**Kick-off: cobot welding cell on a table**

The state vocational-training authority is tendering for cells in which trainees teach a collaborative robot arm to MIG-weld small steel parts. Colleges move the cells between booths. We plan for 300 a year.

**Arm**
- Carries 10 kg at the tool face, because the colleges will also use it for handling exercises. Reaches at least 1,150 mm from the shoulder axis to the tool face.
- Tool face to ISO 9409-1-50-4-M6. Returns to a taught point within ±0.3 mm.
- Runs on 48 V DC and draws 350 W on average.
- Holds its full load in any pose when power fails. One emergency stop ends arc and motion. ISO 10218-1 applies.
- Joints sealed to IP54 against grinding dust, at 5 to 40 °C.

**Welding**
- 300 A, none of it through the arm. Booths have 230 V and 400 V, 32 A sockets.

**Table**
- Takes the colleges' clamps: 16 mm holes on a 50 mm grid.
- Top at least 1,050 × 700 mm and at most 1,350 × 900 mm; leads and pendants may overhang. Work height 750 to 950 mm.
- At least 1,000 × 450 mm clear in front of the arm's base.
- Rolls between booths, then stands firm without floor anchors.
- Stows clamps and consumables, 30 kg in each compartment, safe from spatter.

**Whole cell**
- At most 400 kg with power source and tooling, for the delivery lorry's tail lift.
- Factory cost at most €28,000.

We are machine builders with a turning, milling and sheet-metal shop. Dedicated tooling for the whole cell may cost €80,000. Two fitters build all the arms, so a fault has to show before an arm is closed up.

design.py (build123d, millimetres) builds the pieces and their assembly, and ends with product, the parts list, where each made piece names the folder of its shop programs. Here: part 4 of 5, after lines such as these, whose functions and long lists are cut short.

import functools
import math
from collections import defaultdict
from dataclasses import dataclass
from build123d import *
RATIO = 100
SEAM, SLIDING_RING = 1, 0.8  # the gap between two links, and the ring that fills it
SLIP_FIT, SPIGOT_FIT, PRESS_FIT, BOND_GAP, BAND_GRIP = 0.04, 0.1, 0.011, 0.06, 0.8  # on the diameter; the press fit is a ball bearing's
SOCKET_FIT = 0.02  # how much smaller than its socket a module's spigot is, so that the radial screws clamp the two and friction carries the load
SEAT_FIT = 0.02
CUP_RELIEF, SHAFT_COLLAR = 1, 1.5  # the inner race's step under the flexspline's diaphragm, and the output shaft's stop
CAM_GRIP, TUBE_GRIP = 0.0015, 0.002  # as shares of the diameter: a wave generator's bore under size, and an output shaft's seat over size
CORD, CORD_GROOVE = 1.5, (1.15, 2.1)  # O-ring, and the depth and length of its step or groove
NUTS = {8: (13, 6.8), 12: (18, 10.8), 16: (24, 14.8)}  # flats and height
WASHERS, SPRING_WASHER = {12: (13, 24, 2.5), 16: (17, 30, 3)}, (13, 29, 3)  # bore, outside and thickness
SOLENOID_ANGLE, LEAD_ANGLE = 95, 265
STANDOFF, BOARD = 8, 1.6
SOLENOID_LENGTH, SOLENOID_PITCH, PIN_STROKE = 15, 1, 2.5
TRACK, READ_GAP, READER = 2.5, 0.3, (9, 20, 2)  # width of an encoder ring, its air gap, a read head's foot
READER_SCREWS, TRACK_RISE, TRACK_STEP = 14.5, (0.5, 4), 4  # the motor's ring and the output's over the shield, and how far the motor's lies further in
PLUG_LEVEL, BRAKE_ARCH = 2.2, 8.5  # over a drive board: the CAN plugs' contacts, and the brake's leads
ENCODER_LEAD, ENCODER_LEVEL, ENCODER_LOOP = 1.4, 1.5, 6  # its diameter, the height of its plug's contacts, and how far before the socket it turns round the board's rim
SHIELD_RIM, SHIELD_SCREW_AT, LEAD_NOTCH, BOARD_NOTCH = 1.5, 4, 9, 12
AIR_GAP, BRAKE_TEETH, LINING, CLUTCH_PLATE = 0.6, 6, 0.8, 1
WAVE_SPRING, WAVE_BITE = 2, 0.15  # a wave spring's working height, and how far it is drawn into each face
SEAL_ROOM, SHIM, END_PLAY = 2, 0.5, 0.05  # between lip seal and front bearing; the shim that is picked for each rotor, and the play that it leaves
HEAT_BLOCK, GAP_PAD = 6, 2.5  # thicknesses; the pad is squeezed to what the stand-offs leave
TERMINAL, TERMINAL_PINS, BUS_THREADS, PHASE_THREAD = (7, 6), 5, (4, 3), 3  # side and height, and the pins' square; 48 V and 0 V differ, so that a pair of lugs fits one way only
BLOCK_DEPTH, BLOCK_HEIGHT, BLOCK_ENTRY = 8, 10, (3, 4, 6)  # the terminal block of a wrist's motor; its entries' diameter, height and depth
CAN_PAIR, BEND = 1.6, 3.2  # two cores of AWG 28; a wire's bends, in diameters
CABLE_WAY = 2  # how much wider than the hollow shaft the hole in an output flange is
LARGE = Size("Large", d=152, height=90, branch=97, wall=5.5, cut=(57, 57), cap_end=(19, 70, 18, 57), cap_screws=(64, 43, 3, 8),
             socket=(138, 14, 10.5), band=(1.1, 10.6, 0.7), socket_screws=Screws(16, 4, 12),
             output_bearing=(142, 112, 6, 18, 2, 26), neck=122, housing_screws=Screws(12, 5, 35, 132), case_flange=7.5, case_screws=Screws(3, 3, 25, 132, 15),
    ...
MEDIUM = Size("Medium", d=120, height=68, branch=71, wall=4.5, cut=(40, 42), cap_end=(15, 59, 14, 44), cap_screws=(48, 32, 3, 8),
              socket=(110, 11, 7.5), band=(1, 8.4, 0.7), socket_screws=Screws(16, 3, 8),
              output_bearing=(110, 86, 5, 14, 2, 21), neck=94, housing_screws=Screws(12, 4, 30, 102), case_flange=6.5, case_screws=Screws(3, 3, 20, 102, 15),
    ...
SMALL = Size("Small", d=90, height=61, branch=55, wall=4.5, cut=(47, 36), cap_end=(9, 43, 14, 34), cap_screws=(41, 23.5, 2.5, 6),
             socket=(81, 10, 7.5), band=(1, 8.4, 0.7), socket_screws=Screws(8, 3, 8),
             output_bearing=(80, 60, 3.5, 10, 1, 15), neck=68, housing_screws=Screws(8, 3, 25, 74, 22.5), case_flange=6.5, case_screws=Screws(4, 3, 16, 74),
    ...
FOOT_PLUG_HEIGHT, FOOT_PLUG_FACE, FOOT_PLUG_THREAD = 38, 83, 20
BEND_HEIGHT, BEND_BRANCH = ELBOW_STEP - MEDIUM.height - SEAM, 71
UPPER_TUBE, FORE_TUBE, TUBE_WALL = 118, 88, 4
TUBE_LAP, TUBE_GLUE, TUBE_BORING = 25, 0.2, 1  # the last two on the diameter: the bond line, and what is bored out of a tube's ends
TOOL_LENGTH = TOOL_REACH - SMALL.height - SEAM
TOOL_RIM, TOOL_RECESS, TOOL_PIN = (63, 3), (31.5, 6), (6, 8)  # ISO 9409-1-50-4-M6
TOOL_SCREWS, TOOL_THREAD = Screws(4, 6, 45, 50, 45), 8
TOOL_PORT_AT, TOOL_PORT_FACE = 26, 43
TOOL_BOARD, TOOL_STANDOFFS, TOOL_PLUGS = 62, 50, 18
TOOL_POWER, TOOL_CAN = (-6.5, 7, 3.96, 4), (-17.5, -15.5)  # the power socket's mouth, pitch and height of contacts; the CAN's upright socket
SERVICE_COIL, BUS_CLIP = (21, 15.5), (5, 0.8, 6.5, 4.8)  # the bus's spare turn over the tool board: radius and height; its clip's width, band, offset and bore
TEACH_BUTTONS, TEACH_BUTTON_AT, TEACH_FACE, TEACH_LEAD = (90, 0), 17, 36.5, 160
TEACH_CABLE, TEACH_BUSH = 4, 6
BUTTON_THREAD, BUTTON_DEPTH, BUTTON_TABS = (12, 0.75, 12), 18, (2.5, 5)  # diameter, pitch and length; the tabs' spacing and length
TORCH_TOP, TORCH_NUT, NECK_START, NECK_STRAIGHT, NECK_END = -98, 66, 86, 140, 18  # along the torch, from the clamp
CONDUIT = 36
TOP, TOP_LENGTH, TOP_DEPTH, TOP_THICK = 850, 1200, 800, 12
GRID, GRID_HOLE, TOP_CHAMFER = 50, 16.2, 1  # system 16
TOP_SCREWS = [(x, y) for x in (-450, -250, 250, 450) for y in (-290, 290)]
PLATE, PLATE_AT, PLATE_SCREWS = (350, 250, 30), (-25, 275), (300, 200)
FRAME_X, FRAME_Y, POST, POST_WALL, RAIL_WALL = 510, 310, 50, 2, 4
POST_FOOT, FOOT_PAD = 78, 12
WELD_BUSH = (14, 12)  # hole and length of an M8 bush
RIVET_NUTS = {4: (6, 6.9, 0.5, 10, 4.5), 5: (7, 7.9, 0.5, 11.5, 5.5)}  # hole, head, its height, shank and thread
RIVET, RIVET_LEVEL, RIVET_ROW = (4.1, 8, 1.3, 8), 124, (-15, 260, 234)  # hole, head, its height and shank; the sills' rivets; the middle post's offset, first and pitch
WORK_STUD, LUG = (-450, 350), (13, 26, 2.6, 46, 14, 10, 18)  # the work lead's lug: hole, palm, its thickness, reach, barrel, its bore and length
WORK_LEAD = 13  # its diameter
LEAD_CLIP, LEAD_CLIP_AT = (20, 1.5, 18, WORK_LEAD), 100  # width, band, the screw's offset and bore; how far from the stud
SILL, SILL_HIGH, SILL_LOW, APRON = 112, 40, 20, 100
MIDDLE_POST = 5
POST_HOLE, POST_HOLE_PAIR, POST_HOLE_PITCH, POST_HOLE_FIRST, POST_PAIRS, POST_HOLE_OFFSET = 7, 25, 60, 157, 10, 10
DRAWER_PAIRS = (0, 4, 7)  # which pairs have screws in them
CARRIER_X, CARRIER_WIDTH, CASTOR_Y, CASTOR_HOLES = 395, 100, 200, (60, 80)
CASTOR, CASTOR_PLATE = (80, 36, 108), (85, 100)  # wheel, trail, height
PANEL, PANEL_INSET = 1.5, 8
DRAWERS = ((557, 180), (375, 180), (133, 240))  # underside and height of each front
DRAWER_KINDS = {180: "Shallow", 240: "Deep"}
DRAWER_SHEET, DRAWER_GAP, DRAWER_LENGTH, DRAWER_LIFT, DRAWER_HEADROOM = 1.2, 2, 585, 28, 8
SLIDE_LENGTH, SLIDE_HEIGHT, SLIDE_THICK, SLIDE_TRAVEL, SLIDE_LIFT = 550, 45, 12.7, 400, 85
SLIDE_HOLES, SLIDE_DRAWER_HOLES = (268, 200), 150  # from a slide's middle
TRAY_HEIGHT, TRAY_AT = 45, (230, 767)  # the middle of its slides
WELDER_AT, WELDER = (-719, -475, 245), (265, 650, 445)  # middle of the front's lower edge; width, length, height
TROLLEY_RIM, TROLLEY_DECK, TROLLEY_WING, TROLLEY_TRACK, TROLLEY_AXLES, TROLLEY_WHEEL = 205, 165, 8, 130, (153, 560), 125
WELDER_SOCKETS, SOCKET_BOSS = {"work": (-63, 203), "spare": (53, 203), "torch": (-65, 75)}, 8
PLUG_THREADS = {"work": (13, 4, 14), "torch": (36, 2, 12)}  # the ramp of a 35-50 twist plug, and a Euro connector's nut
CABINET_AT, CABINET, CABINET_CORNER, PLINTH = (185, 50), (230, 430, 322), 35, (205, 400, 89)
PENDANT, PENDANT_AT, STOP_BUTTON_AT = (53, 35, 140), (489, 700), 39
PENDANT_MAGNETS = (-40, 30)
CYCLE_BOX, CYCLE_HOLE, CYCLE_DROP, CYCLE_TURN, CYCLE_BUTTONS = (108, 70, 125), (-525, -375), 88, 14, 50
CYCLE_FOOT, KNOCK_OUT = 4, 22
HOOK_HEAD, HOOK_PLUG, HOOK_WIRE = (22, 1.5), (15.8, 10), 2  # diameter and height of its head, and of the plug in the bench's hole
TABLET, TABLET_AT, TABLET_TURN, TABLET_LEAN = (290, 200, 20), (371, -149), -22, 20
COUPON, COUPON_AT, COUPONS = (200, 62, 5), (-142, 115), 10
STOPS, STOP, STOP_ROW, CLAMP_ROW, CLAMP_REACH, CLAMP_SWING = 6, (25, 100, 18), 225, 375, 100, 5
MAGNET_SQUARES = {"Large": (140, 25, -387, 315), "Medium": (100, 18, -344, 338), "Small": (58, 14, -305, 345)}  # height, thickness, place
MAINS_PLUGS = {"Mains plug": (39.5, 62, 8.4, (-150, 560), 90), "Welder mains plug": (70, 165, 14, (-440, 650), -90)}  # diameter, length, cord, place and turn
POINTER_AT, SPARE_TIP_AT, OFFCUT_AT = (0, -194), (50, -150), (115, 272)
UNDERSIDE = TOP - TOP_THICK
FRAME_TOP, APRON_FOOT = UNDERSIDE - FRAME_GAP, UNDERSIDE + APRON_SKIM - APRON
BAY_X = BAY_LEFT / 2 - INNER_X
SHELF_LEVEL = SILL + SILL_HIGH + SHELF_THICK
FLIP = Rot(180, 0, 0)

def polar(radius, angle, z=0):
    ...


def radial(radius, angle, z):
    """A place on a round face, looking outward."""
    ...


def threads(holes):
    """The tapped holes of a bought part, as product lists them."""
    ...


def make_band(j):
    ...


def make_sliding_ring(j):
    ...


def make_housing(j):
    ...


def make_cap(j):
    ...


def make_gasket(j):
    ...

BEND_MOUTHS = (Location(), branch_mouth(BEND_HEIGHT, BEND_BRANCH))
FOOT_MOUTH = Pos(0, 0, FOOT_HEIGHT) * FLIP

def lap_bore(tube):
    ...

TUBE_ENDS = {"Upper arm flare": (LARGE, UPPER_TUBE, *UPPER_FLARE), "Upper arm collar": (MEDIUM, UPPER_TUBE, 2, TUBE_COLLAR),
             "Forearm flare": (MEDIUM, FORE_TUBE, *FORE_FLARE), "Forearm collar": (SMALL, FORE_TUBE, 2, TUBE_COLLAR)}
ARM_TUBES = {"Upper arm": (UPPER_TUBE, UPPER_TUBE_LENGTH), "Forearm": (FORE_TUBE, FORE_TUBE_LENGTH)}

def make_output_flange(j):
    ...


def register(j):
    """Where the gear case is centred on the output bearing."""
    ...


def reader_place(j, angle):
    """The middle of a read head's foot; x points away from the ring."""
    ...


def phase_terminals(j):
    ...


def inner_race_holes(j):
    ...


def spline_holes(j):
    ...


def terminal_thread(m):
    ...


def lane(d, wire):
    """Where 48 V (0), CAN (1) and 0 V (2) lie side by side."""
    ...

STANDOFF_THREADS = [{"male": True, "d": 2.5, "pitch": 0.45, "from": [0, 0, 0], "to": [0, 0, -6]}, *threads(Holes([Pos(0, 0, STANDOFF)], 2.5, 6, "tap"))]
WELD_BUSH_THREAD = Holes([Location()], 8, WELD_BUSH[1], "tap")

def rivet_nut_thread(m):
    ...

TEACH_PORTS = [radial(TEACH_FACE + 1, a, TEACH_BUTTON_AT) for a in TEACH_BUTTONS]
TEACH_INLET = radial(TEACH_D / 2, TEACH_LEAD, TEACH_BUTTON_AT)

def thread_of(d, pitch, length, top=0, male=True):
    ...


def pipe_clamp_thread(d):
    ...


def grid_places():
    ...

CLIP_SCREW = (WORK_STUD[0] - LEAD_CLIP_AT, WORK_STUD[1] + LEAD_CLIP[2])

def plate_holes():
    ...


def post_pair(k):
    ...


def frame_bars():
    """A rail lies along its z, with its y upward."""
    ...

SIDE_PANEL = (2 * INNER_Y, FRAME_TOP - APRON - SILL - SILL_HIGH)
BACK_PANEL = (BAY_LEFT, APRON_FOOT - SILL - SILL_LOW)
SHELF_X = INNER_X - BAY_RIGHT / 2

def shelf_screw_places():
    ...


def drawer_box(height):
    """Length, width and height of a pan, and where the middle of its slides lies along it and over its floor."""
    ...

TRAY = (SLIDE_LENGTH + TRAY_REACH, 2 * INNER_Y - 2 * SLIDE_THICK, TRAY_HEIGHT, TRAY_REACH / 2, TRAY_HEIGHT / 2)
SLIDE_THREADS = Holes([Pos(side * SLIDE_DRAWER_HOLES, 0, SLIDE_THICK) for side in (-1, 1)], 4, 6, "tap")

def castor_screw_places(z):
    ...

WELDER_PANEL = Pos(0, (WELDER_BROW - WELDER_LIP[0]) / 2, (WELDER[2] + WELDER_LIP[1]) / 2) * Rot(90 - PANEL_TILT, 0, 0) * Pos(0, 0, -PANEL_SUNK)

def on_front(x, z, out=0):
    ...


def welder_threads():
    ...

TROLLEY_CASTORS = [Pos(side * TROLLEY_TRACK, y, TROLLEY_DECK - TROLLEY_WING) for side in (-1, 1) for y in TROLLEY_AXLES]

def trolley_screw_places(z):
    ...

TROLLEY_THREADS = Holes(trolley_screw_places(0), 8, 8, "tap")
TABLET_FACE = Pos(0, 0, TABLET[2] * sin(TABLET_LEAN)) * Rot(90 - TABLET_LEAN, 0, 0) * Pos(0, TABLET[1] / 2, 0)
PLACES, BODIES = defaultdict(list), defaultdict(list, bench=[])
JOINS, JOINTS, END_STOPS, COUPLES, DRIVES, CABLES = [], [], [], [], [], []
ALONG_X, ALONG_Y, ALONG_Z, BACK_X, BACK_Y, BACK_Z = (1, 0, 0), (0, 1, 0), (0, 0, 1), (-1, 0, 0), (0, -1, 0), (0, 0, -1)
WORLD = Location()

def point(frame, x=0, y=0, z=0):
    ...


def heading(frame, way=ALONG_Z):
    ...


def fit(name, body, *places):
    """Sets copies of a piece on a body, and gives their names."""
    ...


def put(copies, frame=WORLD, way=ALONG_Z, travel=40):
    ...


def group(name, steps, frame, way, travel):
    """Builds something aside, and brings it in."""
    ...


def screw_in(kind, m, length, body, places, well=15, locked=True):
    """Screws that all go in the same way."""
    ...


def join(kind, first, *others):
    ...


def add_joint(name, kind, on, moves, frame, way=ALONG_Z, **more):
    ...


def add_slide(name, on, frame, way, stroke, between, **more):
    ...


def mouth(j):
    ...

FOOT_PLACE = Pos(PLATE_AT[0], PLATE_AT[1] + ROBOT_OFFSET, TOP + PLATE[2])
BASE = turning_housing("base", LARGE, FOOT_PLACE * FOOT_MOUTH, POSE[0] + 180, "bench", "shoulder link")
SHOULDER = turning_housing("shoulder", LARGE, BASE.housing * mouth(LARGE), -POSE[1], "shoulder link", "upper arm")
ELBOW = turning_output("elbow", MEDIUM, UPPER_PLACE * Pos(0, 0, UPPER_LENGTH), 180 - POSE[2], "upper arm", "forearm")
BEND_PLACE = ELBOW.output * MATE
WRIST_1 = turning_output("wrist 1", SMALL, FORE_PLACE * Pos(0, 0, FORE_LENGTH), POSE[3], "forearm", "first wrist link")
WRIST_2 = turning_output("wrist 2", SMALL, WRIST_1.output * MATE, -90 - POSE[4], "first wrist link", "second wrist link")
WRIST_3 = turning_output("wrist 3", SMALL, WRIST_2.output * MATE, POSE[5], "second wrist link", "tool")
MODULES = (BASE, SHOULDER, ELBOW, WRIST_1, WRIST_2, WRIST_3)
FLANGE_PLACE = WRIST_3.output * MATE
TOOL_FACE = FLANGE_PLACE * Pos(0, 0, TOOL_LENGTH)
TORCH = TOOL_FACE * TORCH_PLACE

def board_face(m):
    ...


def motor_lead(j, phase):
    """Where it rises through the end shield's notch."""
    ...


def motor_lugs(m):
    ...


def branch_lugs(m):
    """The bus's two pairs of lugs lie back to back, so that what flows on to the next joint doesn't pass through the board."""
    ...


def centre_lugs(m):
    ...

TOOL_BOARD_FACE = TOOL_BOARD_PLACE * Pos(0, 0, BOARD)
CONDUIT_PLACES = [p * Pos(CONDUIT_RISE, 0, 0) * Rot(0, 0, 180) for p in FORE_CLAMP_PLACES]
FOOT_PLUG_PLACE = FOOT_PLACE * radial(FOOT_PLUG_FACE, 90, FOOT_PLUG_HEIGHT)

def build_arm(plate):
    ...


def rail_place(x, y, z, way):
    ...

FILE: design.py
def build_frame():
    """MIG-welded in a jig, from the left end to the right. The long aprons are then milled to one plane for the top, and all is powder-coated before the rivet nuts and feet go in."""
    post_x, post_y, sill, steps, inserts = FRAME_X - POST / 2, FRAME_Y - POST / 2, SILL + SILL_HIGH / 2, [], []

    def insert(name, kind, place, bar):
        copy = fit(name, "bench", place)
        join(kind, copy, bar)
        inserts.append(put(copy, place, ALONG_Z, 15))

    def weld(name, place, way, *onto):
        copy = fit(name, "bench", place)
        steps.append(put(copy, WORLD, way, 70) if steps else {"put": copy})
        join("weld", copy, *onto)
        for holes in frame_bars()[name].holes if name in frame_bars() else ():
            for seat in (place * p for p in holes.places):
                if holes.d == WELD_BUSH[0]:
                    insert("Weld bush", "weld", seat * Pos(0, 0, -frame_bars()[name].skim), copy)  # ground or milled flush
                if holes.d == RIVET_NUTS[4][0] and seat.position.X < MIDDLE_POST and abs(seat.position.Y) < post_y:
                    insert("Rivet nut M4", "crimp", seat, copy)
                if holes.d == RIVET[0] and seat.position.Y < 0:  # they tack the pieces together for welding, on tabs that aren't drawn
                    insert("Rivet", "crimp", on_front(seat.position.X, seat.position.Z, FRAME_Y), copy)
        return copy

    def posts(name, x, onto):
        """Front and back, with their hole rows toward the left bay, whichever side of it they stand."""
        return [weld(name, Pos(x, side * post_y, 0) * Rot(0, 0, 0 if x < 0 else 180), (0, side, 0), *rails) for side, rails in zip((-1, 1), onto)]

    def side_rails(name, x, z, onto):
        return [weld(name, rail_place(x, side * post_y, z, (-side, 0, 0)), (0, side, 0), post) for side, post in zip((-1, 1), onto)]

    def standing_panel(x):
        return Pos(x, 0, SILL + SILL_HIGH + SIDE_PANEL[1] / 2) * Rot(0, 90, 90)

    end_sill = weld("Cross rail", rail_place(-post_x, 0, sill, ALONG_Y), BACK_Z)
    left = posts("Corner post", -post_x, ([end_sill], [end_sill]))
    end_apron = weld("End apron", rail_place(-post_x, 0, FRAME_TOP - APRON / 2, ALONG_Y), ALONG_Z, *left)
    aprons, low_sills = side_rails("Long apron", 0, APRON_FOOT + APRON / 2, left), side_rails("Drawer sill", BAY_X, SILL + SILL_LOW / 2, left)
    middle = posts("Middle post", MIDDLE_POST, zip(aprons, low_sills))
    sills = [weld("Shelf sill", rail_place(SHELF_X, side * post_y, sill, ALONG_X), (0, side, 0), post) for side, post in zip((-1, 1), middle)]
    right = posts("Corner post", post_x, zip(aprons, sills))
    middle_sill = weld("Cross rail", rail_place(MIDDLE_POST, 0, sill, ALONG_Y), BACK_Z, *middle)
    for x, z, way, onto in ((post_x, sill, ALONG_X, right), (post_x, FRAME_TOP - SILL_HIGH / 2, ALONG_Z, right), (MIDDLE_POST, FRAME_TOP - SILL_HIGH / 2, ALONG_Z, aprons)):
        weld("Cross rail", rail_place(x, 0, z, ALONG_Y), way, *onto)
    weld("Low castor carrier", rail_place(-CARRIER_X, 0, SILL + SILL_LOW / 2, ALONG_Y), BACK_Z, *low_sills)
    weld("Castor carrier", rail_place(CARRIER_X, 0, sill, ALONG_Y), BACK_Z, *sills)
    weld("Side panel", standing_panel(PANEL_INSET - FRAME_X), BACK_X, *left, end_sill, end_apron)  # stitch welds
    weld("Side panel", standing_panel(MIDDLE_POST + POST / 2 - PANEL_INSET), ALONG_X, *middle, middle_sill)
    weld("Back panel", Pos(BAY_X, FRAME_Y - PANEL_INSET, SILL + SILL_LOW + BACK_PANEL[1] / 2) * Rot(90, 0, 0), ALONG_Y, left[1], middle[1], aprons[1], low_sills[1])
    corners = [(sx * post_x, sy * post_y) for sx in (-1, 1) for sy in (-1, 1)]
    for (x, y), post in zip(corners, left + right):
        weld("Foot pad", Pos(x, y, POST_FOOT), BACK_Z, post)
    # The pairs of screws beside the drawers hold the slides' front brackets, which aren't drawn
    pairs = [(post, on_front(x, p.position.Z, FRAME_Y)) for post, x in ((left[0], POST_HOLE_OFFSET - post_x), (middle[0], MIDDLE_POST - POST_HOLE_OFFSET)) for k in DRAWER_PAIRS for p in post_pair(k)]
    for post, seat in pairs:
        insert("Rivet nut M5", "crimp", seat, post)
    steps += sorted(inserts, key=lambda step: step["put"][0].startswith("Rivet"))
    steps.append(screw_in("Button screw", 5, 16, "bench", [seat * Pos(0, 0, RIVET_NUTS[5][2]) for _, seat in pairs]))
    for k, (x, y) in enumerate(corners):
        foot = {"put": fit("Levelling foot", "bench", Pos(x, y, 28))}  # screwed down to lift the castors, and locked by its nut
        steps += group(f"foot {k + 1}", [foot, put(fit("Nut M12", "bench", Pos(x, y, POST_FOOT - NUTS[12][1])), travel=60)], WORLD, BACK_Z, 40)
    return steps, right[0]


def build_castors():
    steps = []
    for k, (sx, sy) in enumerate(((-1, -1), (-1, 1), (1, -1), (1, 1))):
        name, place = f"castor {k + 1}", Pos(sx * CARRIER_X, sy * CASTOR_Y, SILL)
        axle = place * Pos(0, CASTOR[1], CASTOR[0] / 2 - CASTOR[2]) * Rot(0, 90, 0)
        steps += [put(fit("Castor plate", "bench", place) + fit("Castor fork", name, place) + fit("Castor wheel", f"{name} wheel", axle), WORLD, BACK_Z, 20),
                  screw_in("Button screw", 8, 12, "bench", [place * p for p in castor_screw_places(-3)])]
        add_joint(name, "hinge", "bench", name, place)
        add_joint(f"{name} wheel", "hinge", name, f"{name} wheel", axle)
    return steps


def build_pull_out(name, frame, pan_name, pan, holes, screw, front=None):
    """A pan on two slides. The frame lies midway between them, and x points the way out."""
    length, width, height, along, level = pan
    steps, rails = [], [frame * Rot(90 * side, 0, 0) * Pos(0, 0, -width / 2 - SLIDE_THICK) for side in (-1, 1)]
    for place in rails:
        slide = fit("Slide cabinet rail", "bench", place) + fit("Slide drawer rail", name, place)
        steps += [put(slide, place, ALONG_Z, 20), screw_in("Button screw", 4, screw, "bench", [place * Pos(side * holes, 0, 1.2) for side in (-1, 1)], well=25)]
    box = fit(pan_name, name, frame * Pos(-along, 0, -level))
    if front:
        back = fit(pan_name.replace("box", "back"), name, frame * Pos(-along - length / 2, 0, height / 2 - level) * Rot(0, -90, 0) * Rot(0, 0, 90))
        join("weld", box, front, back)  # spot welds, 25 apart along each flange
        steps += group(name, [{"put": box}, put(back, frame, BACK_X), put(front, frame, ALONG_X)], frame, ALONG_X, 620)
    else:
        steps.append(put(box, frame, ALONG_X, length + 35))
    add_slide(name, "bench", frame, ALONG_X, SLIDE_TRAVEL, slide)
    return steps + [screw_in("Button screw", 4, 6, name, [place * p * Pos(0, 0, DRAWER_SHEET) for p in SLIDE_THREADS.places]) for place in rails]


LUG_PLACE = Pos(*WORK_STUD, UNDERSIDE) * Rot(0, 180, 0)
CLIP_PLACE = Pos(*CLIP_SCREW, UNDERSIDE) * Rot(0, 180, 0)


def build_work_stud():
    """A flat washer spreads the nut's force over the copper, a conical one keeps it up through heat cycles, and a clip takes the lead's pull"""
    steps, level = [screw_in("Countersunk screw", 12, 35, "bench", [Pos(*WORK_STUD, TOP)])], 0
    for name, thick in (("Work lug", LUG[2]), ("Washer M12", WASHERS[12][2]), ("Spring washer", SPRING_WASHER[2]), ("Nut M12", 0)):
        steps.append(put(fit(name, "bench", LUG_PLACE * Pos(0, 0, level)), LUG_PLACE))
        level += thick
    return [*steps, screw_in("Countersunk screw", 8, 25, "bench", [Pos(*CLIP_SCREW, TOP)]), put(fit("Lead clip", "bench", CLIP_PLACE), CLIP_PLACE),
            put(fit("Nut M8", "bench", CLIP_PLACE * Pos(0, 0, 2 * LEAD_CLIP[1])), CLIP_PLACE)]


def build_bench():
    steps, stop_post = build_frame()
    steps += [*build_castors(), put(fit("Shelf", "bench", Pos(SHELF_X, 0, SILL + SILL_HIGH)), WORLD, BACK_Y, 640),
              screw_in("Button screw", 8, 12, "bench", [Pos(SHELF_X + x, y, SHELF_LEVEL) for x, y in shelf_screw_places()])]
    plate_place = Pos(*PLATE_AT, TOP)
    top, plate, bolts = fit("Bench top", "bench", Pos(0, 0, UNDERSIDE)), fit("Mounting plate", "bench", plate_place), [plate_place * p for p in plate_holes()[0].places]
    washer, nut = WASHERS[16][2], NUTS[16][1]
    deck = [{"put": top}, put(plate), put(fit("Washer M16", "bench", *bolts)), screw_in("Cap screw", 16, 65, "bench", [p * Pos(0, 0, washer) for p in bolts]),
            put(fit("Washer M16", "bench", *[p * Pos(0, 0, -PLATE[2] - TOP_THICK - washer) for p in bolts]), WORLD, BACK_Z),
            put(fit("Nut M16", "bench", *[p * Pos(0, 0, -PLATE[2] - TOP_THICK - washer - nut) for p in bolts]), WORLD, BACK_Z), *build_work_stud()]
    for name, (level, height) in zip(("bottom drawer", "middle drawer", "top drawer"), DRAWERS[::-1]):
        kind = DRAWER_KINDS[height]
        front = fit(f"{kind} drawer front", name, Pos(BAY_X, -FRAME_Y, level))
        steps += build_pull_out(name, Pos(BAY_X, 0, level + SLIDE_LIFT) * Rot(0, 0, -90), f"{kind} drawer box", drawer_box(height), SLIDE_HOLES[0], 12, front)
    steps += build_pull_out("tray", Pos(TRAY_AT[0], 0, TRAY_AT[1]), "Tray", TRAY, SLIDE_HOLES[1], 6)
    steps += [*group("bench top", deck, WORLD, ALONG_Z, 60), screw_in("Countersunk screw", 8, 20, "bench", [Pos(x, y, TOP) for x, y in TOP_SCREWS])]
    return steps, top, plate, stop_post


WELDER_PLACE = Pos(WELDER_AT)
CABINET_PLACE = Pos(*CABINET_AT, SHELF_LEVEL + PLINTH[2])
PENDANT_PLACE = Pos(PENDANT_AT[0], -FRAME_Y, PENDANT_AT[1]) * Rot(90, 0, 0)
CYCLE_PLACE = Pos(*CYCLE_HOLE, TOP - CYCLE_DROP) * Rot(0, 0, CYCLE_TURN)
MAINS_PLACES = {name: Pos(*at, d / 2) * Rot(0, turn, 0) for name, (d, _, _, at, turn) in MAINS_PLUGS.items()}
SOCKET_PLACES = {name: WELDER_PLACE * on_front(x, z, SOCKET_BOSS) for name, (x, z) in WELDER_SOCKETS.items()}


def unit(base, **parts):
    """The parts of something bought. Its buttons, knobs and wheels move, and are drawn standing still"""
    return [copy for name, places in parts.items() for copy in fit(name.replace("_", " "), "bench", *[base * p for p in (places if isinstance(places, list) else [places])])]


def build_welder():
    floor = WELDER_PLACE * Pos(0, 0, -WELDER_AT[2])
    trolley = fit("Welder trolley", "bench", floor)
    steps = [{"put": trolley}]
    for place in TROLLEY_CASTORS:
        steps += [put(unit(floor * place, Trolley_fork=WORLD, Trolley_wheel=Pos(0, -CASTOR[1], TROLLEY_WHEEL / 2 + TROLLEY_WING - TROLLEY_DECK) * Rot(0, 90, 0)), WORLD, BACK_Z),
                  screw_in("Button screw", 8, 16, "bench", [floor * place * p for p in trolley_screw_places(TROLLEY_WING) if abs((place * p).position.X) > TROLLEY_TRACK])]
    source = unit(WELDER_PLACE, Welder_case=WORLD, Welder_front=WORLD, Welder_panel=WELDER_PANEL, Welder_display=WELDER_PANEL * Pos(0, 42, 2), Welder_lamp=on_front(-5, 256),
                  Welder_handle=Pos(-20, 222, WELDER[2]), Welder_socket=on_front(*WELDER_SOCKETS["spare"], SOCKET_BOSS))
    join("rests", source, trolley)
    plugs = [put(fit(f"{name.title()} plug", "bench", SOCKET_PLACES[name]), SOCKET_PLACES[name]) for name in PLUG_THREADS]
    return [*group("welder", [*steps, put(source)], WORLD, BACK_X, 100), *plugs]


def build_equipment(top, plate, stop_post):
    cabinet = unit(CABINET_PLACE, Control_box_plinth=Pos(0, 0, -PLINTH[2]), Control_box=WORLD, Control_box_lid=Pos(0, 0, CABINET[2]),
                   Control_box_handle=[Pos(5, side * (CABINET[1] / 2 - 30), CABINET[2] + 2) for side in (-1, 1)])
    pendant = unit(PENDANT_PLACE, Stop_pendant=WORLD, Stop_collar=Pos(0, STOP_BUTTON_AT, PENDANT[1]), Emergency_stop_button=Pos(0, STOP_BUTTON_AT, PENDANT[1] + 12))
    start, stop = (on_front(0, side * CYCLE_BUTTONS / 2 - CYCLE_BOX[2] / 2, CYCLE_BOX[1] / 2) for side in (1, -1))
    cycle = unit(CYCLE_PLACE, Cycle_box_loop=WORLD, Cycle_box=WORLD, Start_button=start, Cycle_stop_button=stop)
    hook = fit("Hook", "bench", Pos(*CYCLE_HOLE, TOP) * Rot(0, 0, CYCLE_TURN + 90))
    tablet = unit(Pos(*TABLET_AT, TOP) * Rot(0, 0, TABLET_TURN), Tablet_case=WORLD, Tablet_screen=TABLET_FACE * Pos(0, 0, -2))
    join("rests", cabinet, ["Shelf-1"])
    magnets = unit(PENDANT_PLACE, Pendant_magnet=[Pos(0, y, 0) for y in PENDANT_MAGNETS])
    join("glue", pendant, magnets[:1], magnets[1:])
    join("magnet", stop_post, magnets[:1], magnets[1:])
    join("rests", hook, top)
    join("linked", hook, cycle)
    steps = [put(cabinet, WORLD, BACK_Y, 620), *group("stop pendant", [{"put": pendant}, put(magnets, WORLD, ALONG_Y)], WORLD, BACK_Y, 40),
             put(hook, travel=70),
             {"put": cycle, "path": [[0, 0, 22], heading(CYCLE_PLACE, (0, 12, 0)), [0, 0, -100]]}, *build_welder(),
             *[put(fit(name, "bench", place)) for name, place in MAINS_PLACES.items()]]

    def lay(copies, on=top, kind="rests"):
        join(kind, copies, on)
        steps.append(put(copies, travel=40))
        return copies

    lay(tablet)
    below = top
    for k in range(COUPONS):
        below = lay(fit("Test coupon", "bench", Pos(COUPON_AT[0] + 3 * (k % 3 - 1), COUPON_AT[1] + 2 * (k % 2), TOP + k * COUPON[2])), below)
    for k in range(STOPS):
        x = GRID / 2 - TOP_LENGTH / 2 + k * GRID
        stop = lay(fit("Table stop", "bench", Pos(x, STOP_ROW, TOP)))
        lay(fit("Clamping bolt", "bench", Pos(x, STOP_ROW, TOP + STOP[2])), stop)
        if k < 4:
            place, name = Pos(x, CLAMP_ROW, TOP) * Rot(0, 0, CLAMP_SWING), "Raised screw clamp" if k == 0 else "Screw clamp"
            lay(fit(name, "bench", place) + fit("Screw clamp handle", "bench", place * Pos(0, -CLAMP_REACH, 90)))
    for name, (_, _, x, y) in MAGNET_SQUARES.items():
        lay(fit(f"{name} magnet square", "bench", Pos(x, y, TOP)), top, "magnet")
    lay(fit("Pointer", "bench", Pos(*POINTER_AT, TOP)))
    lay(fit("Spare tip", "bench", Pos(*SPARE_TIP_AT, TOP + 6) * Rot(0, 0, 40) * Rot(90, 0, 0)))
    lay(fit("Tube offcut", "bench", Pos(*OFFCUT_AT, TOP + PLATE[2])), plate)
    return steps


BENCH_STEPS, TOP_COPY, PLATE_COPY, STOP_POST = build_bench()
ARM_STEPS = build_arm(PLATE_COPY)
EQUIPMENT_STEPS = build_equipment(TOP_COPY, PLATE_COPY, STOP_POST)


# ---------------------------------------------------------------- cables

def lay_wire(d, finish, corners):
    """A wire through corners (body, point), each rounded to a little over three diameters."""
    ways = [(b - a).normalized() for (_, a), (_, b) in zip(corners, corners[1:])]
    through = [[*corners[0], ways[0]]]
    for (body, at), before, after in zip(corners[1:], ways, ways[1:]):
        reach = BEND * d * math.tan(math.radians(before.get_angle(after)) / 2)
        through += [[body, at - before * reach, before], [body, at + after * reach, after]] if reach > 0.3 else [[body, at, after]]
    CABLES.append({"d": d, "finish": finish, "through": [*through, [*corners[-1], ways[-1]]]})


def lay_hose(d, start, points, end):
    """A loose cable from one (body, frame) to another, leaving and meeting them along their z."""
    through = [[start[0], start[1].position, heading(start[1])], *points, [end[0], end[1].position, heading(end[1], BACK_Z)]]
    CABLES.append({"d": d, "finish": "black rubber", "through": through})


def from_centre(m, wire):
    """From a lug or the CAN plug, through the grip and down the hollow shaft; the wires twist along its length."""
    j, face, side, bow = m.size, board_face(m), lane(m.size.wires[0], wire), 2.1 * BEND * CAN_PAIR
    if wire == 1:
        corners = [point(face, -j.plugs[0] - 3, 0, PLUG_LEVEL), point(face, -bow, 0, PLUG_LEVEL), point(face, 0, 0, PLUG_LEVEL + bow)]
    else:
        end = centre_lugs(m)[wire // 2].end
        corners = [end, point(face, 0, side, Plane(face).to_local_coords(end).Z)]
    return [*[(m.housing_body, p) for p in (*corners, point(face, 0, side, -15))], (m.output_body, point(m.output, 0, side, j.output_bearing[4] + 12))]


def from_branch(m, wire):
    """From a lug or the CAN plug, round the end shield, to the middle of the branch; this loop is the slack for the twist."""
    j, face = m.size, board_face(m)
    start, x = point(face, j.plugs[1] - 3, 0, PLUG_LEVEL) if wire == 1 else branch_lugs(m)[wire // 2].end, j.sleeve / 2 + 2 * j.wires[1] + 1
    _, y, z = Plane(face).to_local_coords(start)
    return [(m.housing_body, p) for p in (start, point(face, x, y, z), point(m.housing, x, lane(j.wires[1], wire), j.height))]


def to_tool_board(wire):
    """Three quarters of a turn, then through the clip to a keyed plug. The coil shares the last joint's twist, and lets the flange be drawn off 100 to unplug it."""
    (radius, level), (x, y, pitch, contacts), (_, band, offset, bore) = SERVICE_COIL, TOOL_POWER, BUS_CLIP
    inward, rise = lane(SMALL.wires[0], wire) / 1.9, 1.55 if wire == 1 else -0.2  # the CAN pair lies on the other two
    row, held, pin = offset - TOOL_STANDOFFS / 2 + inward, STANDOFF + band + bore / 2 + rise, x + (1 - wire) * pitch / 2
    coil = [polar(radius - inward, 180 - 45 * k, level + rise - 1.2 * max(k - 2, 0)) for k in range(6)]
    tail = [(TOOL_CAN[0] / 2, row, held), (*TOOL_CAN, held), (*TOOL_CAN, 3)] if wire == 1 else [(inward - 14.5, row, held), (pin, y - 7, contacts), (pin, y + 4, contacts)]
    return [("tool", point(TOOL_BOARD_FACE, *p)) for p in [(0, lane(SMALL.wires[0], wire), level + rise), *coil, (9 - inward / 2, row, held), *tail]]

def lay_bus():
    for wire, finish in enumerate(("red rubber", "blue rubber", "black rubber")):  # 48 V, CAN pair, 0 V
        def at(body, frame, x, z, j):
            return [(body, point(frame, x, lane(j.wires[0], wire), z))]

        thick, thin = (CAN_PAIR if wire == 1 else j.wires[0] for j in (LARGE, SMALL))
        foot = FOOT_PLACE * Rot(0, 0, 90)
        lay_wire(thick, finish, at("bench", foot, FOOT_PLUG_FACE - 14, FOOT_PLUG_HEIGHT, LARGE) + at("bench", foot, 0, FOOT_PLUG_HEIGHT, LARGE) + from_centre(BASE, wire)[::-1])
        lay_wire(thick, finish, from_branch(BASE, wire) + from_centre(SHOULDER, wire)[::-1])
        lay_wire(thick, finish, from_branch(SHOULDER, wire) + from_branch(ELBOW, wire)[::-1])
        lay_wire(thin, finish, from_centre(ELBOW, wire) + at("forearm", BEND_PLACE, 0, BEND_HEIGHT, MEDIUM) + from_branch(WRIST_1, wire)[::-1])
        lay_wire(thin, finish, from_centre(WRIST_1, wire) + from_branch(WRIST_2, wire)[::-1])
        lay_wire(thin, finish, from_centre(WRIST_2, wire) + from_branch(WRIST_3, wire)[::-1])
        lay_wire(thin, finish, from_centre(WRIST_3, wire) + to_tool_board(wire))


def lay_leads(m):
    """Motor, brake and encoders to the joint's own board. All three end on its top, in reach when the cap is off."""
    j, face, body = m.size, board_face(m), m.housing_body
    for phase, finish in enumerate(("brown rubber", "black rubber", "grey rubber")):
        if j is SMALL:
            (x, y), (_, level, deep) = phase_terminals(j)[phase][1], BLOCK_ENTRY
            end = [point(face, x, y - BLOCK_DEPTH / 2 + reach, level) for reach in (-2, deep)]
        else:
            end = [motor_lugs(m)[phase].end]
        at, level = motor_lead(j, phase), Plane(face).to_local_coords(end[0]).Z
        lay_wire(j.wires[2], finish, [(body, p) for p in (point(m.housing, *at, j.stack_front + j.motor[1] + 1), point(face, *at, level), *end)])
    coil, plug = Vector(polar(j.brake[3], SOLENOID_ANGLE)), Vector(j.plugs[2])
    for side, finish in ((-1, "red rubber"), (1, "black rubber")):
        corners = ((coil, SOLENOID_LENGTH - STANDOFF - BOARD), (coil, BRAKE_ARCH), (plug, BRAKE_ARCH), (plug, 1.5))
        lay_wire(0.8, finish, [(body, point(face, p.X, p.Y + side / 2, z)) for p, z in corners])
    for (angle, (x, y, facing), side), rise in zip(j.readers, TRACK_RISE):
        head, socket, level = m.housing * reader_place(j, angle), face * Pos(x, y) * Rot(0, 0, facing), rise + TRACK / 2
        corners = (point(head, READER[0] / 2, 0, level), point(head, READER[0] / 2 + 2, 0, level), point(socket, ENCODER_LOOP, side, level - STANDOFF - BOARD),
                   point(socket, ENCODER_LOOP, 0, ENCODER_LEVEL), point(socket, -2, 0, ENCODER_LEVEL))
        lay_wire(ENCODER_LEAD, "grey rubber", [(body, p) for p in corners])


def lay_tool_leads():
    for side, y, d, finish in ((-1, 0, 2.4, "grey rubber"), (1, -1.25, 0.9, "red rubber"), (1, 0, 0.9, "black rubber")):  # the socket's six cores, and both leads of the button, all AWG 26
        lay_wire(d, finish, [("tool", point(FLANGE_PLACE, side * x, y, TOOL_PORT_AT)) for x in (TOOL_PORT_FACE - 12, TOOL_PLUGS - 3)])
    plug, ring = FLANGE_PLACE * radial(TOOL_PORT_FACE, 180, TOOL_PORT_AT) * Pos(14, 0, 25), TOOL_FACE * TEACH_INLET
    lay_hose(TEACH_CABLE, ("tool", plug * Rot(0, 90, 0)), [["tool", point(ring, z=4), heading(ring, BACK_Z)]], ("tool", ring * Pos(0, 0, -22)))
    for port in TEACH_PORTS:
        for side, finish in ((-1, "red rubber"), (0, "white rubber"), (1, "black rubber")):
            x, tab = side * BUTTON_TABS[0], -1 - BUTTON_DEPTH - BUTTON_TABS[1]
            corners = (point(ring, 1.2 * side, z=-22), point(TOOL_FACE, z=TEACH_BUTTON_AT + x), point(TOOL_FACE * port, x, z=tab))
            lay_wire(1.2, finish, [("tool", p) for p in corners])


def lay_cell_cables():
    def bench(*points):
        return [["bench", p] for p in points]

    loop = [["tool", (186, -101, 1408)], ["tool", (235, -92, 1454)], ["tool", (316, -90, 1474)], ["forearm", (384, -90, 1525)], ["forearm", (370, -90, 1612)], ["forearm", (295, -88, 1688)]]
    posts = [["forearm", point(p, z=z), heading(p, BACK_Z)] for p in CONDUIT_PLACES[::-1] for z in (14, -14)]
    fall = [["forearm", (-75, 335, 1755)], ["upper arm", (-275, 440, 1620)], *bench((-345, 480, 1270), (-290, 472, 920), (-275, 460, 520), (-470, 400, 130), (-541, 250, 19), (-543, -100, 19),
                                                                                  (-548, -350, 19), (-600, -505, 28), (-690, -645, 90), (-775, -675, 215))]
    lay_hose(CONDUIT, ("tool", TORCH * Pos(0, 0, TORCH_TOP) * FLIP), loop + posts + fall, ("bench", SOCKET_PLACES["torch"] * Pos(0, 0, 110)))  # current, wire and gas; its ribs are left smooth
    clip = [["bench", point(CLIP_PLACE, side * LEAD_CLIP[0] / 2, -LEAD_CLIP[2], WORK_LEAD / 2 + LEAD_CLIP[1]), heading(CLIP_PLACE, BACK_X)] for side in (1, -1)]
    floor = bench((-835, -595, 375), (-925, -545, 245), (-1005, -470, 70), (-1000, -360, 7), (-950, 100, 7), (-800, 280, 7), (-690, 345, 80), (-655, 350, 420), (-640, 350, 740))
    lay_hose(WORK_LEAD, ("bench", SOCKET_PLACES["work"] * Pos(0, 0, 95)), floor + clip, ("bench", LUG_PLACE * Pos(LUG[3], 0, LUG[4] / 2) * Rot(0, 90, 0)))  # work lead, 50 mm2
    back = [CABINET_PLACE * Pos(x, CABINET[1] / 2, z) * Rot(-90, 0, 0) for x, z in ((-80, 30), (-40, 30), (0, 30), (40, 30), (80, 30), (20, 70))]
    lay_hose(14, ("bench", FOOT_PLUG_PLACE * Pos(0, 0, 62)), bench((0, 510, 800), (80, 450, 380)), ("bench", back[0]))  # arm cable
    lay_hose(6, ("bench", PENDANT_PLACE * Pos(-6, -PENDANT[2] / 2 - 18, PENDANT[1] / 2) * Rot(90, 0, 0)),
             bench((505, -325, 500), (528, -235, 300), (440, -130, 180), (365, -20, 168), (330, 200, 180), (310, 310, 240)), ("bench", back[4]))  # emergency stop, two channels
    lay_hose(6, ("bench", CYCLE_PLACE * Pos(0, CYCLE_BOX[1] / 2 - CYCLE_FOOT, -30) * Rot(-90, 0, 0)), bench((-545, -200, 730), (-548, 230, 720), (-510, 350, 660), (-380, 365, 570), (60, 360, 330)), ("bench", back[1]))
    lay_hose(6, ("bench", WELDER_PLACE * Pos(60, WELDER[1], 200) * Rot(-90, 0, 0)), bench((-560, 340, 380), (-100, 390, 260), (150, 370, 260)), ("bench", back[2]))  # Ethernet
    lay_hose(8, ("bench", WELDER_PLACE * Pos(60, WELDER[1], 260) * Rot(-90, 0, 0)), bench((-570, 350, 450), (-100, 415, 330), (160, 395, 315)), ("bench", back[5]))  # safety lead, two channels and their feedback
    cords = ((back[3], [(222, 410, 200), (170, 510, 40), (50, 558, 12)]), (WELDER_PLACE * Pos(-60, WELDER[1], 330) * Rot(-90, 0, 0), [(-780, 350, 430), (-790, 500, 70), (-730, 625, 20)]))
    for (name, (_, length, cord, _, _)), (start, points) in zip(MAINS_PLUGS.items(), cords):
        lay_hose(cord, ("bench", start), bench(*points), ("bench", MAINS_PLACES[name] * Pos(0, 0, length)))


lay_bus()
for module in MODULES:
    lay_leads(module)
lay_tool_leads()
lay_cell_cables()


# ---------------------------------------------------------------- materials, finishes and what is bought

SIZES = (LARGE, MEDIUM, SMALL)
IVORY, CAP_GREY, TUBE_GREY, BLACK, BLUE = "#e9e5da paint", "#63676b plastic", "#84878b paint", "#1d1d1f paint", "#1668d0 paint"
STANDARDS = {"Cap screw": "ISO4762", "Countersunk screw": "ISO10642", "Button screw": "ISO7380", "Nut": "ISO4032", "Washer": "ISO7089", "Dowel pin": "ISO2338", "Threaded rod": "ROD"}
PIECES = {name: {"bought": f"{STANDARDS[kind]} {size}"} for name in PLACES for kind, _, size in [name.removesuffix(", thread lock").rpartition(" ")] if kind in STANDARDS}


def made(material, finish, *names):
    PIECES.update({name: {"folder": name.lower().replace(" ", "_"), "material": material, "finish": finish} for name in names})


def bought(what, *parts, **more):
    """Parts of one unit: name, material, finish and grams of each."""
    PIECES.update({name: {"bought": what, "material": material, "finish": finish, **({"grams": grams} if grams else {}), **more} for name, material, finish, grams in parts})


def list_joint_pieces(j):
    n, (outer, inner, spline, cup, cam, stack, windings, rotor) = j.name, j.grams
    made("aluminium A356", IVORY, f"{n} housing")  # the foundry heat-treats all castings to T6, which the routes leave out
    made("PC-ABS", CAP_GREY, f"{n} cap")
    made("rubber NBR", "black rubber", f"{n} band")
    made("foam", "black rubber", f"{n} gasket")  # closed-cell EPDM
    made("acetal (POM)", "black plastic", f"{n} sliding ring")
    made("aluminium 7075-T6", "aluminium", f"{n} output flange", f"{n} gear case")
    made("aluminium 6061-T6", "aluminium", f"{n} stator carrier", f"{n} end shield")
    made("alloy steel 42CrMo4", "steel", f"{n} rotor shaft", f"{n} output shaft")
    made("spring steel", "steel", f"{n} brake ring", f"{n} pressure ring", f"{n} preload ring")
    # The brake slips at 2 faces x 0.3 x the spring's force x the linings' mean radius, give or take a sixth: over what weight and load ask, under the reducer's peak
    # Large and medium brakes are measured on their rotors, and get the grade of spring that brings them to their rating
    bought(f"friction lining for a torque limiter of {j.rating[3]} N m, {j.brake[1]} x {j.collar} x {LINING}, friction 0.3", (f"{n} brake lining", "phenolic laminate", "brown plastic", None))
    bought(f"wave spring for a shaft of {j.brake[1]}, free height {j.clutch[3]}, {j.clutch[4]} N at {WAVE_SPRING}{'' if j is SMALL else ', in grades from 0.85 to 1.2 times that force'}", (f"{n} brake spring", "spring steel", "steel", None), flexible=True)
    bought(f"crossed roller bearing, bolted and sealed, {j.output_bearing[0]} x {j.output_bearing[5] - j.output_bearing[4]}",
           (f"{n} outer race", "steel", "steel", outer), (f"{n} inner race", "steel", "steel", inner))
    PIECES[f"{n} inner race"]["threads"] = [t for holes in inner_race_holes(j) for t in threads(holes)]
    bought(f"strain wave reducer, high-torque cup component set {j.gear[0]} with tapped ring and hollow wave generator, {RATIO} to 1, {j.rating[0]} N m",
           (f"{n} circular spline", "steel", "steel", spline), (f"{n} flexspline", "steel", "steel", cup), (f"{n} wave generator", "steel", "steel", cam))
    PIECES[f"{n} circular spline"]["threads"] = threads(spline_holes(j))
    bought(f"frameless torque motor {j.motor[0]} x {j.motor[1]}, 48 V, " + "{} N m at {} A, peak {} N m at {} A, wound for {} rpm".format(*j.winding),
           (f"{n} stator stack", "steel", "dark grey paint", stack), (f"{n} end windings", "copper", "copper", windings / 2), (f"{n} magnet ring", "steel", "nickel", rotor))
    bought(f"spring-return pull solenoid 12 V 2 W with a hardened pin of {j.solenoid[0]}, for a brake of {j.rating[3]} N m",
           (f"{n} brake solenoid", "steel", "zinc steel", None), (f"{n} brake pin", "steel", "steel", None))
    PIECES[f"{n} brake solenoid"]["threads"] = thread_of(j.solenoid[1], SOLENOID_PITCH, j.shield)
    for ring, bore, outside in (("motor", j.tail, j.encoder - 2 * TRACK_STEP), ("output", j.steady[1], j.encoder)):
        bought(f"magnetic encoder ring {bore} x {outside} on a steel hub, absolute", (f"{n} {ring} encoder ring", "steel", "dark grey plastic", None))
    bought("rotary shaft seal {} x {} x {}, NBR".format(*j.seal), (f"{n} lip seal", "rubber NBR", "black rubber", 2))
    bought(f"split grommet for three wires to {j.wires[0]}, for a hole of {j.board[1]}, NBR", (f"{n} wire grip", "rubber NBR", "black rubber", None))
    bought(f"cable grommet {j.tube_bore} for a hole of {j.steady[1] + CABLE_WAY}, NBR", (f"{n} grommet", "rubber NBR", "black rubber", None))
    bought(f"shim ring for a bearing of {j.bearing[2]}, picked from 0.3 to 0.7 thick in steps of {END_PLAY}", (f"{n} bearing shim", "spring steel", "steel", None))
    PIECES[f"{n} O-ring"] = {"bought": f"ORING {math.floor(j.socket[0] - CORD_GROOVE[0] - CORD)}x{CORD}"}  # the next stock bore under its step
    for number, bore, outside, width in (j.bearing, j.rear, j.steady):
        bought(f"BEARING {number}" if number not in ("6705", "6806") else f"deep-groove ball bearing {number}-2RS, {bore} x {outside} x {width}",
               (f"Bearing {number} inner ring", "steel", "steel", None), (f"Bearing {number} outer ring", "steel", "steel", None))


for size in SIZES:
    list_joint_pieces(size)
PIECES["Small race O-ring"] = {"bought": f"ORING {SMALL.output_bearing[0]}x{CORD}"}
made("aluminium A356", IVORY, "Foot", "Elbow bend")
made("aluminium 6061-T6", IVORY, "Tool flange")
made("aluminium 6061-T6", TUBE_GREY, *TUBE_ENDS, "Upper arm tube", "Forearm tube")
made("aluminium 6061-T6", "#1b1b1d aluminium", "Teach ring")
made("aluminium 6061-T6", "aluminium", "Torch adapter", "Torch bracket", "Torch saddle", "Torch clamp cap")
made("aluminium 6061-T6", "aluminium", "Arm heat block", "Wrist heat block")
made("phenolic laminate", "black plastic", "Insulator")
made("FR4", "green", "Arm drive board", "Wrist drive board", "Tool board")
made("structural steel S355", "#8d8885 steel", "Bench top")
made("mild steel S235", "blackened steel", "Mounting plate")
made("mild steel S235", BLACK, *frame_bars(), "Foot pad")
made("steel DC01", BLACK, "Side panel", "Back panel", "Shelf", "Tray")
made("steel DC01", BLUE, *[f"{kind} drawer {part}" for kind in DRAWER_KINDS.values() for part in ("front", "box", "back")])

bought("encoder read head, absolute, 19 bit, SPI, with lead and plug", ("Motor read head", "FR4", "black plastic", 2))
bought("encoder read head, absolute, 20 bit, SPI, with lead and plug", ("Output read head", "FR4", "black plastic", 2))
for board_kind, size in (("Arm", LARGE), ("Wrist", SMALL)):
    bought(f"thermal gap pad {size.heat_block[1]} x {size.heat_block[2]} x {GAP_PAD}, silicone, 3 W/m K, adhesive on one side", (f"{board_kind} gap pad", "silicone", "#7fa6c8 rubber", None))
for thread in BUS_THREADS:
    bought(f"solder-in screw terminal M{thread}, {TERMINAL[0]} x {TERMINAL[0]}, 50 A", (f"Screw terminal M{thread}", "brass", "tin", None), threads=threads(terminal_thread(thread)))
    for weight, conductors, colour in (("Heavy", "2.5-6", "#f2c21a"), ("Light", "0.5-1.5", "#c0281e")):
        bought(f"insulated ring terminal {conductors} mm2, M{thread}", (f"{weight} lug M{thread}", "copper", "tin", None), (f"{weight} lug M{thread} sleeve", "PA6", f"{colour} plastic", None))
bought(f"through-hole reflow screw terminal block with short pins, three poles at {SMALL.terminals[1][2]}, 1.5 mm2, 10 A", ("Motor terminal block", "PA6", "black plastic", 4))
bought(f"nylon P-clip {BUS_CLIP[3]}, M2.5", ("Bus clip", "PA6", "white plastic", None))
bought("hexagon standoff M2.5 x 8, male and female", ("Standoff", "brass", "brass", 1.5), threads=STANDOFF_THREADS)
bought("panel push button 12 mm, momentary, lit, 24 V", ("Push button", "stainless steel", "stainless steel", 7), threads=thread_of(*BUTTON_THREAD))
bought("sealed push button M12 with an oval rubber cap, momentary, 24 V", ("Guide button", "PA6", "black rubber", 5), threads=thread_of(12, 1, 12))
bought(f"strain relief grommet {TEACH_CABLE} for a hole of {TEACH_BUSH}, NBR", ("Cable bush", "rubber NBR", "black rubber", None))
bought("panel socket M12, 8 poles, 24 V 2 A", ("Tool socket", "brass", "nickel", 12), threads=thread_of(12, 1, 12) + thread_of(12, 1, 7, 9, male=False))
bought("angled plug M12, 8 poles", ("Tool plug", "TPU", "black plastic", 9), threads=thread_of(12, 1, 6, 9))
bought("circular socket M20, 48 V 30 A and CAN", ("Foot socket", "brass", "nickel", 45), threads=thread_of(20, 1.5, 14) + thread_of(23, 1, 12, 16))
bought("circular plug M23, 48 V 30 A and CAN", ("Foot plug", "brass", "nickel", 90), threads=thread_of(23, 1, 10, 16, male=False))
bought("air-cooled MIG machine torch 350 A, 35 degree neck", ("Torch body", "PA6", "black plastic", 620), ("Torch neck", "copper", "chrome", 270), ("Tip adapter", "brass", "brass", 100),
       ("Gas nozzle", "copper", "nickel", 105), ("Contact tip", "copper", "copper", 18))
for clamp_name, pipe in (("Upper arm", UPPER_TUBE), ("Forearm", FORE_TUBE), ("Conduit", CONDUIT)):
    bought(f"rubber-lined pipe clamp {pipe}, M8", (f"{clamp_name} clamp", "steel", "zinc steel", 40 + pipe), (f"{clamp_name} clamp liner", "rubber EPDM", "black rubber", pipe // 4))
    PIECES[f"{clamp_name} clamp"]["threads"] = threads(pipe_clamp_thread(pipe))
bought(f"ball-bearing drawer slide {SLIDE_HEIGHT} x {SLIDE_LENGTH}, partial extension, 40 kg", ("Slide cabinet rail", "steel", "zinc steel", 420), ("Slide drawer rail", "steel", "zinc steel", 260))
PIECES["Slide drawer rail"]["threads"] = threads(SLIDE_THREADS)
bought("bench castor, swivelling, nylon wheel 80, 120 kg", ("Castor plate", "steel", "zinc steel", 295), ("Castor fork", "steel", "zinc steel", 256), ("Castor wheel", "PA6", "white plastic", 125))
bought("levelling foot M12 x 80, base 60, 500 kg", ("Levelling foot", "steel", "zinc steel", 180), threads=[{"male": True, "d": 12, "pitch": 1.75, "from": [0, 0, 0], "to": [0, 0, 80]}])
bought("weld-in threaded bush M8, 14 x 12", ("Weld bush", "steel", BLACK, 9), threads=threads(WELD_BUSH_THREAD))
for thread in RIVET_NUTS:
    bought(f"blind rivet nut M{thread}, reduced head, sheet 0.5-3, steel", (f"Rivet nut M{thread}", "steel", "zinc steel", None), threads=threads(rivet_nut_thread(thread)))
bought("blind rivet ISO 15979 4 x 8, steel", ("Rivet", "steel", "zinc steel", None))
bought("tubular cable lug 50 mm2, M12, wide palm", ("Work lug", "copper", "tin", None))
bought("conical spring washer DIN 6796 M12", ("Spring washer", "spring steel", "zinc steel", None))  # drawn pressed flat
bought(f"rubber-lined P-clip {WORK_LEAD}, M8", ("Lead clip", "steel", "zinc steel", 12))
bought("mains plug CEE 7/7, 230 V 16 A, with earth", ("Mains plug", "PVC", "black plastic", 45))
bought("mains plug IEC 60309, 400 V 32 A, five poles", ("Welder mains plug", "PA6", "#c0281e plastic", 230))
bought("pulse MIG power source 400 V 350 A with its feed unit, and a two-channel safety input that drops its mains contactor", ("Welder case", "steel", "#3d2a7a paint", 36000), ("Welder front", "ABS", "#3b414a plastic", 1500),
       ("Welder panel", "PC", "#1c1a22 plastic", 300), ("Welder display", "acrylic", "#ff3050 plastic", 10), ("Welder lamp", "acrylic", "#f0ecff plastic", 10),
       ("Welder handle", "PA6", "#3b414a plastic", 200), ("Welder socket", "brass", "brass", 60))
PIECES["Welder front"]["threads"] = [t for holes in welder_threads() for t in threads(holes)]
bought("welding cable plug 35-50, 400 A", ("Work plug", "rubber", "black rubber", 200), threads=thread_of(*PLUG_THREADS["work"]))
bought("Euro torch connector, 400 A", ("Torch plug", "PA6", "#3a3060 plastic", 400), threads=thread_of(*PLUG_THREADS["torch"]))
bought("undercarriage of the power source", ("Welder trolley", "steel", "#33383f paint", 9000))
bought("trolley castor, rubber wheel 125, 100 kg", ("Trolley fork", "steel", "zinc steel", 750), ("Trolley wheel", "rubber", "black rubber", 400))
PIECES["Trolley fork"]["threads"] = threads(TROLLEY_THREADS)
bought("robot control box, 230 V in, 48 V 30 A out, with mains switch, fuse, braking resistor and two-channel safety relay with instant and delayed contacts",
       ("Control box", "steel", IVORY, 16000), ("Control box lid", "steel", BLACK, 1500), ("Control box handle", "steel", "chrome", 70), ("Control box plinth", "steel", "#26272a paint", 2500))
bought("emergency stop pendant, two channels, 24 V", ("Stop pendant", "ABS", "black plastic", 240), ("Stop collar", "PA6", "#f2c21a plastic", 10), ("Emergency stop button", "PA6", "#d81e1e plastic", 15))
PIECES["Pendant magnet"] = {"bought": "MAGNET 20x3"}
bought("start and stop station, 24 V", ("Cycle box", "ABS", "#dcdcd8 plastic", 330), ("Cycle box loop", "steel", "zinc steel", 9), ("Start button", "PA6", "#1fb45a plastic", 25),
       ("Cycle stop button", "PA6", "#d81e1e plastic", 25))
bought(f"drop-in hook with a head of {HOOK_HEAD[0]}, system 16", ("Hook", "steel", "zinc steel", 21))
bought("tablet 11 inch in a rugged case with stand and strap", ("Tablet case", "TPU", "#222326 plastic", 750), ("Tablet screen", "glass", "#c9c2ee plastic", 150))
bought("slotted stop 100, system 16", ("Table stop", "steel", "zinc steel", 160))
bought("fast clamping bolt, system 16", ("Clamping bolt", "steel", "blackened steel", 110))
bought("screw clamp, system 16", ("Screw clamp", "steel", "blackened steel", 380), ("Raised screw clamp", "steel", "blackened steel", 420), ("Screw clamp handle", "PP", "black plastic", 45))
for square, (square_height, square_thick, _, _) in MAGNET_SQUARES.items():
    bought(f"MAGNET square for welding, {square_height} high", (f"{square} magnet square", "ferrite magnet", "#b3121a paint", square_height ** 2 * square_thick // 500))
bought("tool point gauge, system 16", ("Pointer", "steel", "blackened steel", 810))
bought("contact tip M8, 1.2", ("Spare tip", "copper", "nickel", 26), prop=True)
bought("flat bar offcut, for test welds", ("Test coupon", "steel", "#7b7876 steel", 485), prop=True)
bought("tube offcut, for test welds", ("Tube offcut", "steel", "#55524f steel", 170), prop=True)


def on_round(d, z, place=WORLD):
    """A point of a turned face, at an angle that is clear of its holes."""
    return point(place, *polar(d / 2, 82, z))


def fit_at(d, z, band, position=0.04, place=WORLD):
    return {"at": on_round(d, z, place), "size": band, "position": position, "ra": 1.6}


def length_at(d, z, within, place=WORLD):
    return {"at": on_round(d, z, place), "place": within}


def toleranced(face, *features):
    """A point on the face that a piece seats on, then its features. The first is a fit, and the second datum."""
    return {"general": "ISO 2768-mK", "datums": [face, features[0]["at"]], "features": list(features)}


SEAM_LIMIT = 0.03  # on each length that sets the play of a sliding ring


def socket_limits(j, place):
    bore, depth, _ = j.socket
    return [fit_at(bore, depth - 1, "H7", 0.1, place), length_at(bore - 2, depth, SEAM_LIMIT, place)]


def joint_tolerances(j):
    """The cartridge's seat, the chain of fits that centres rotor and reducer on the output bearing, and the lengths that set seam, end play and brake spring."""
    seat, spline, stator, rim, front, journal = j.seat, j.gear[1], j.motor[0], j.shield_back - SHIELD_RIM, j.output_bearing[4], j.bearing[1] + PRESS_FIT
    limits = {
        "housing": toleranced(on_round(j.neck + 1.5, j.shoulder), fit_at(seat, j.race_back, "H8"), length_at(seat + 3, 0, SEAM_LIMIT), fit_at(j.socket[0], j.socket[1] - 1, "H7", 0.1, mouth(j)),
                              length_at(j.socket[0] - 2, j.socket[1], SEAM_LIMIT, mouth(j)), length_at(j.socket[0] + 3, 0, SEAM_LIMIT, mouth(j))),
        "output flange": toleranced(on_round(j.pilot + 3, front), fit_at(j.pilot - SLIP_FIT, front + 1, "h7"), fit_at(j.socket[0] - SOCKET_FIT, -2, "h7"),
                                    length_at(j.socket[0] - 8, -SEAM - j.socket[1], SEAM_LIMIT)),
        "gear case": toleranced(on_round(register(j) + 2, j.race_back), fit_at(register(j), j.race_back + 1, "H7", 0.02), fit_at(j.gear[7], j.spline_front - 1, "H7", 0.02),
                                fit_at(spline - SPIGOT_FIT, j.spline_front - 2, "h8"), length_at(j.sleeve + 2, j.shoulder, SEAM_LIMIT), length_at(spline - 2, j.spline_front, 0.05)),
        "stator carrier": toleranced(on_round(spline - 1, j.spline_back), fit_at(spline, j.spline_back - 1, "H7", 0.02), fit_at(stator, rim - 1.5, "H7", 0.02),
                                     fit_at(j.bearing[2] + SEAT_FIT, j.front_bearing + 2, "H6", 0.02), fit_at(j.seal[1], j.spline_back + 1.5, "H8"),
                                     length_at(stator + 4, rim, 0.05), length_at(j.bearing[2] - 2, j.thrust_seat, 0.05)),
        "end shield": toleranced(on_round(stator + 2, rim), fit_at(stator - SLIP_FIT, rim - 1, "h7", 0.025), fit_at(j.rear[2] + SEAT_FIT, j.rear_bearing + 2, "H6", 0.02),
                                 length_at(j.rear[2] - 1.5, j.rear_bearing + j.rear[3], 0.05)),
        "rotor shaft": toleranced(on_round(journal + 1.5, j.rear_bearing), fit_at(journal, j.rear_bearing + 2, "h5", 0.01), fit_at(journal, j.front_bearing + 2, "h5", 0.01),
                                  fit_at(j.seal[0], j.spline_back - 2, "js5", 0.01), fit_at(j.motor[4] - BOND_GAP, j.stack_front + 5, "h7"), fit_at(j.tail, j.motor_track + 1, "h7"),
                                  length_at(journal + 1.5, j.front_bearing + j.bearing[3], 0.05), length_at(j.collar - 2, j.clutch_seat, 0.03), length_at(journal + 4, j.preload_seat, 0.03)),
        "output shaft": toleranced(on_round(j.steady[1] + SHAFT_COLLAR / 2, front + 3 + SHAFT_COLLAR), fit_at(j.steady[1] * (1 + TUBE_GRIP), front + 8, "js5", 0.01),
                                   fit_at(j.steady[1] - 0.02, j.spline_front, "js5", 0.02))}
    return {f"{j.name} {name}": entry for name, entry in limits.items()}


def tube_tolerances(link):
    d, length = ARM_TUBES[link]
    ends = {name: toleranced(on_round(j.d - 3, 0), fit_at(j.socket[0] - SOCKET_FIT, -2, "h7"), fit_at(lap_bore(d) - TUBE_GLUE, reach + 3, "h9", 0.1))
            for name, (j, _, _, reach) in TUBE_ENDS.items() if name.startswith(link)}
    return {f"{link} tube": toleranced(on_round(d - 2, 0), fit_at(lap_bore(d), 3, "H9", 0.1), fit_at(lap_bore(d), length - 3, "H9", 0.2)), **ends}


TOLERANCES = {
    **{name: limits for size in SIZES for name, limits in joint_tolerances(size).items()}, **{name: limits for link in ARM_TUBES for name, limits in tube_tolerances(link).items()},
    "Bench top": toleranced((0, 0, 0), *[{"at": (x, y, TOP_THICK / 2), "d": GRID_HOLE, "size": "H11", "position": 0.2} for x, y in (grid_places()[0], grid_places()[-1])],
                            {"at": (0, 0, TOP_THICK), "place": 0.1, "ra": 3.2}),
    "Foot": toleranced(on_round(LARGE.d - 5, 0, FOOT_MOUTH), *socket_limits(LARGE, FOOT_MOUTH)),
    "Elbow bend": toleranced(on_round(MEDIUM.d - 4, 0), *socket_limits(MEDIUM, BEND_MOUTHS[0]), socket_limits(MEDIUM, BEND_MOUTHS[1])[0]),
    "Tool flange": toleranced(on_round(SMALL.d - 4, 0), *socket_limits(SMALL, WORLD), fit_at(TOOL_RECESS[0], TOOL_LENGTH - 3, "H7"), fit_at(TOOL_RIM[0] - 0.02, TOOL_LENGTH - 1.5, "js7"),
                              fit_at(TOOL_PIN[0], TOOL_LENGTH - 4, "H7", 0.05, Pos(TOOL_SCREWS.circle / 2, 0)))}

WELD_RUN = [((-24.3, -2.9, 3.5, 5.7, 11.7, -27.9), 1, False), ((-23.9, -48.2, 23.8, 21.9, 10.1, -83.3), 1.1, False), ((-18.9, -58.7, 33.2, 21.7, 8.9, -89.3), 0.5, False),
            ((-44.2, -53.2, 33.7, 15.7, 11.9, -76.6), 0.7, True), ((-55.6, -50.8, 33.8, 11.9, 11, -85.6), 0.7, True), ((-62.1, -47.3, 33.7, 7.1, 8.8, -97.3), 0.7, True),
            ((-49.7, -42.8, 22.8, 11.7, 5.8, -114.7), 0.5, False), ((0, 0, 0, 0, 0, 0), 1.4, False)]


def copies(name, shape):
    return [place * shape for place in PLACES[name]]


if __name__ == "__main__":
    assembly = Compound(children=[
        *copies("Large housing", make_housing(LARGE)),  # Large housing
        *copies("Large cap", make_cap(LARGE)),  # Large cap
        *copies("Large gasket", make_gasket(LARGE)),  # Large gasket
        *copies("Large band", make_band(LARGE)),  # Large band
        *copies("Large sliding ring", make_sliding_ring(LARGE)),  # Large sliding ring
        *copies("Large output flange", make_output_flange(LARGE)),  # Large output flange
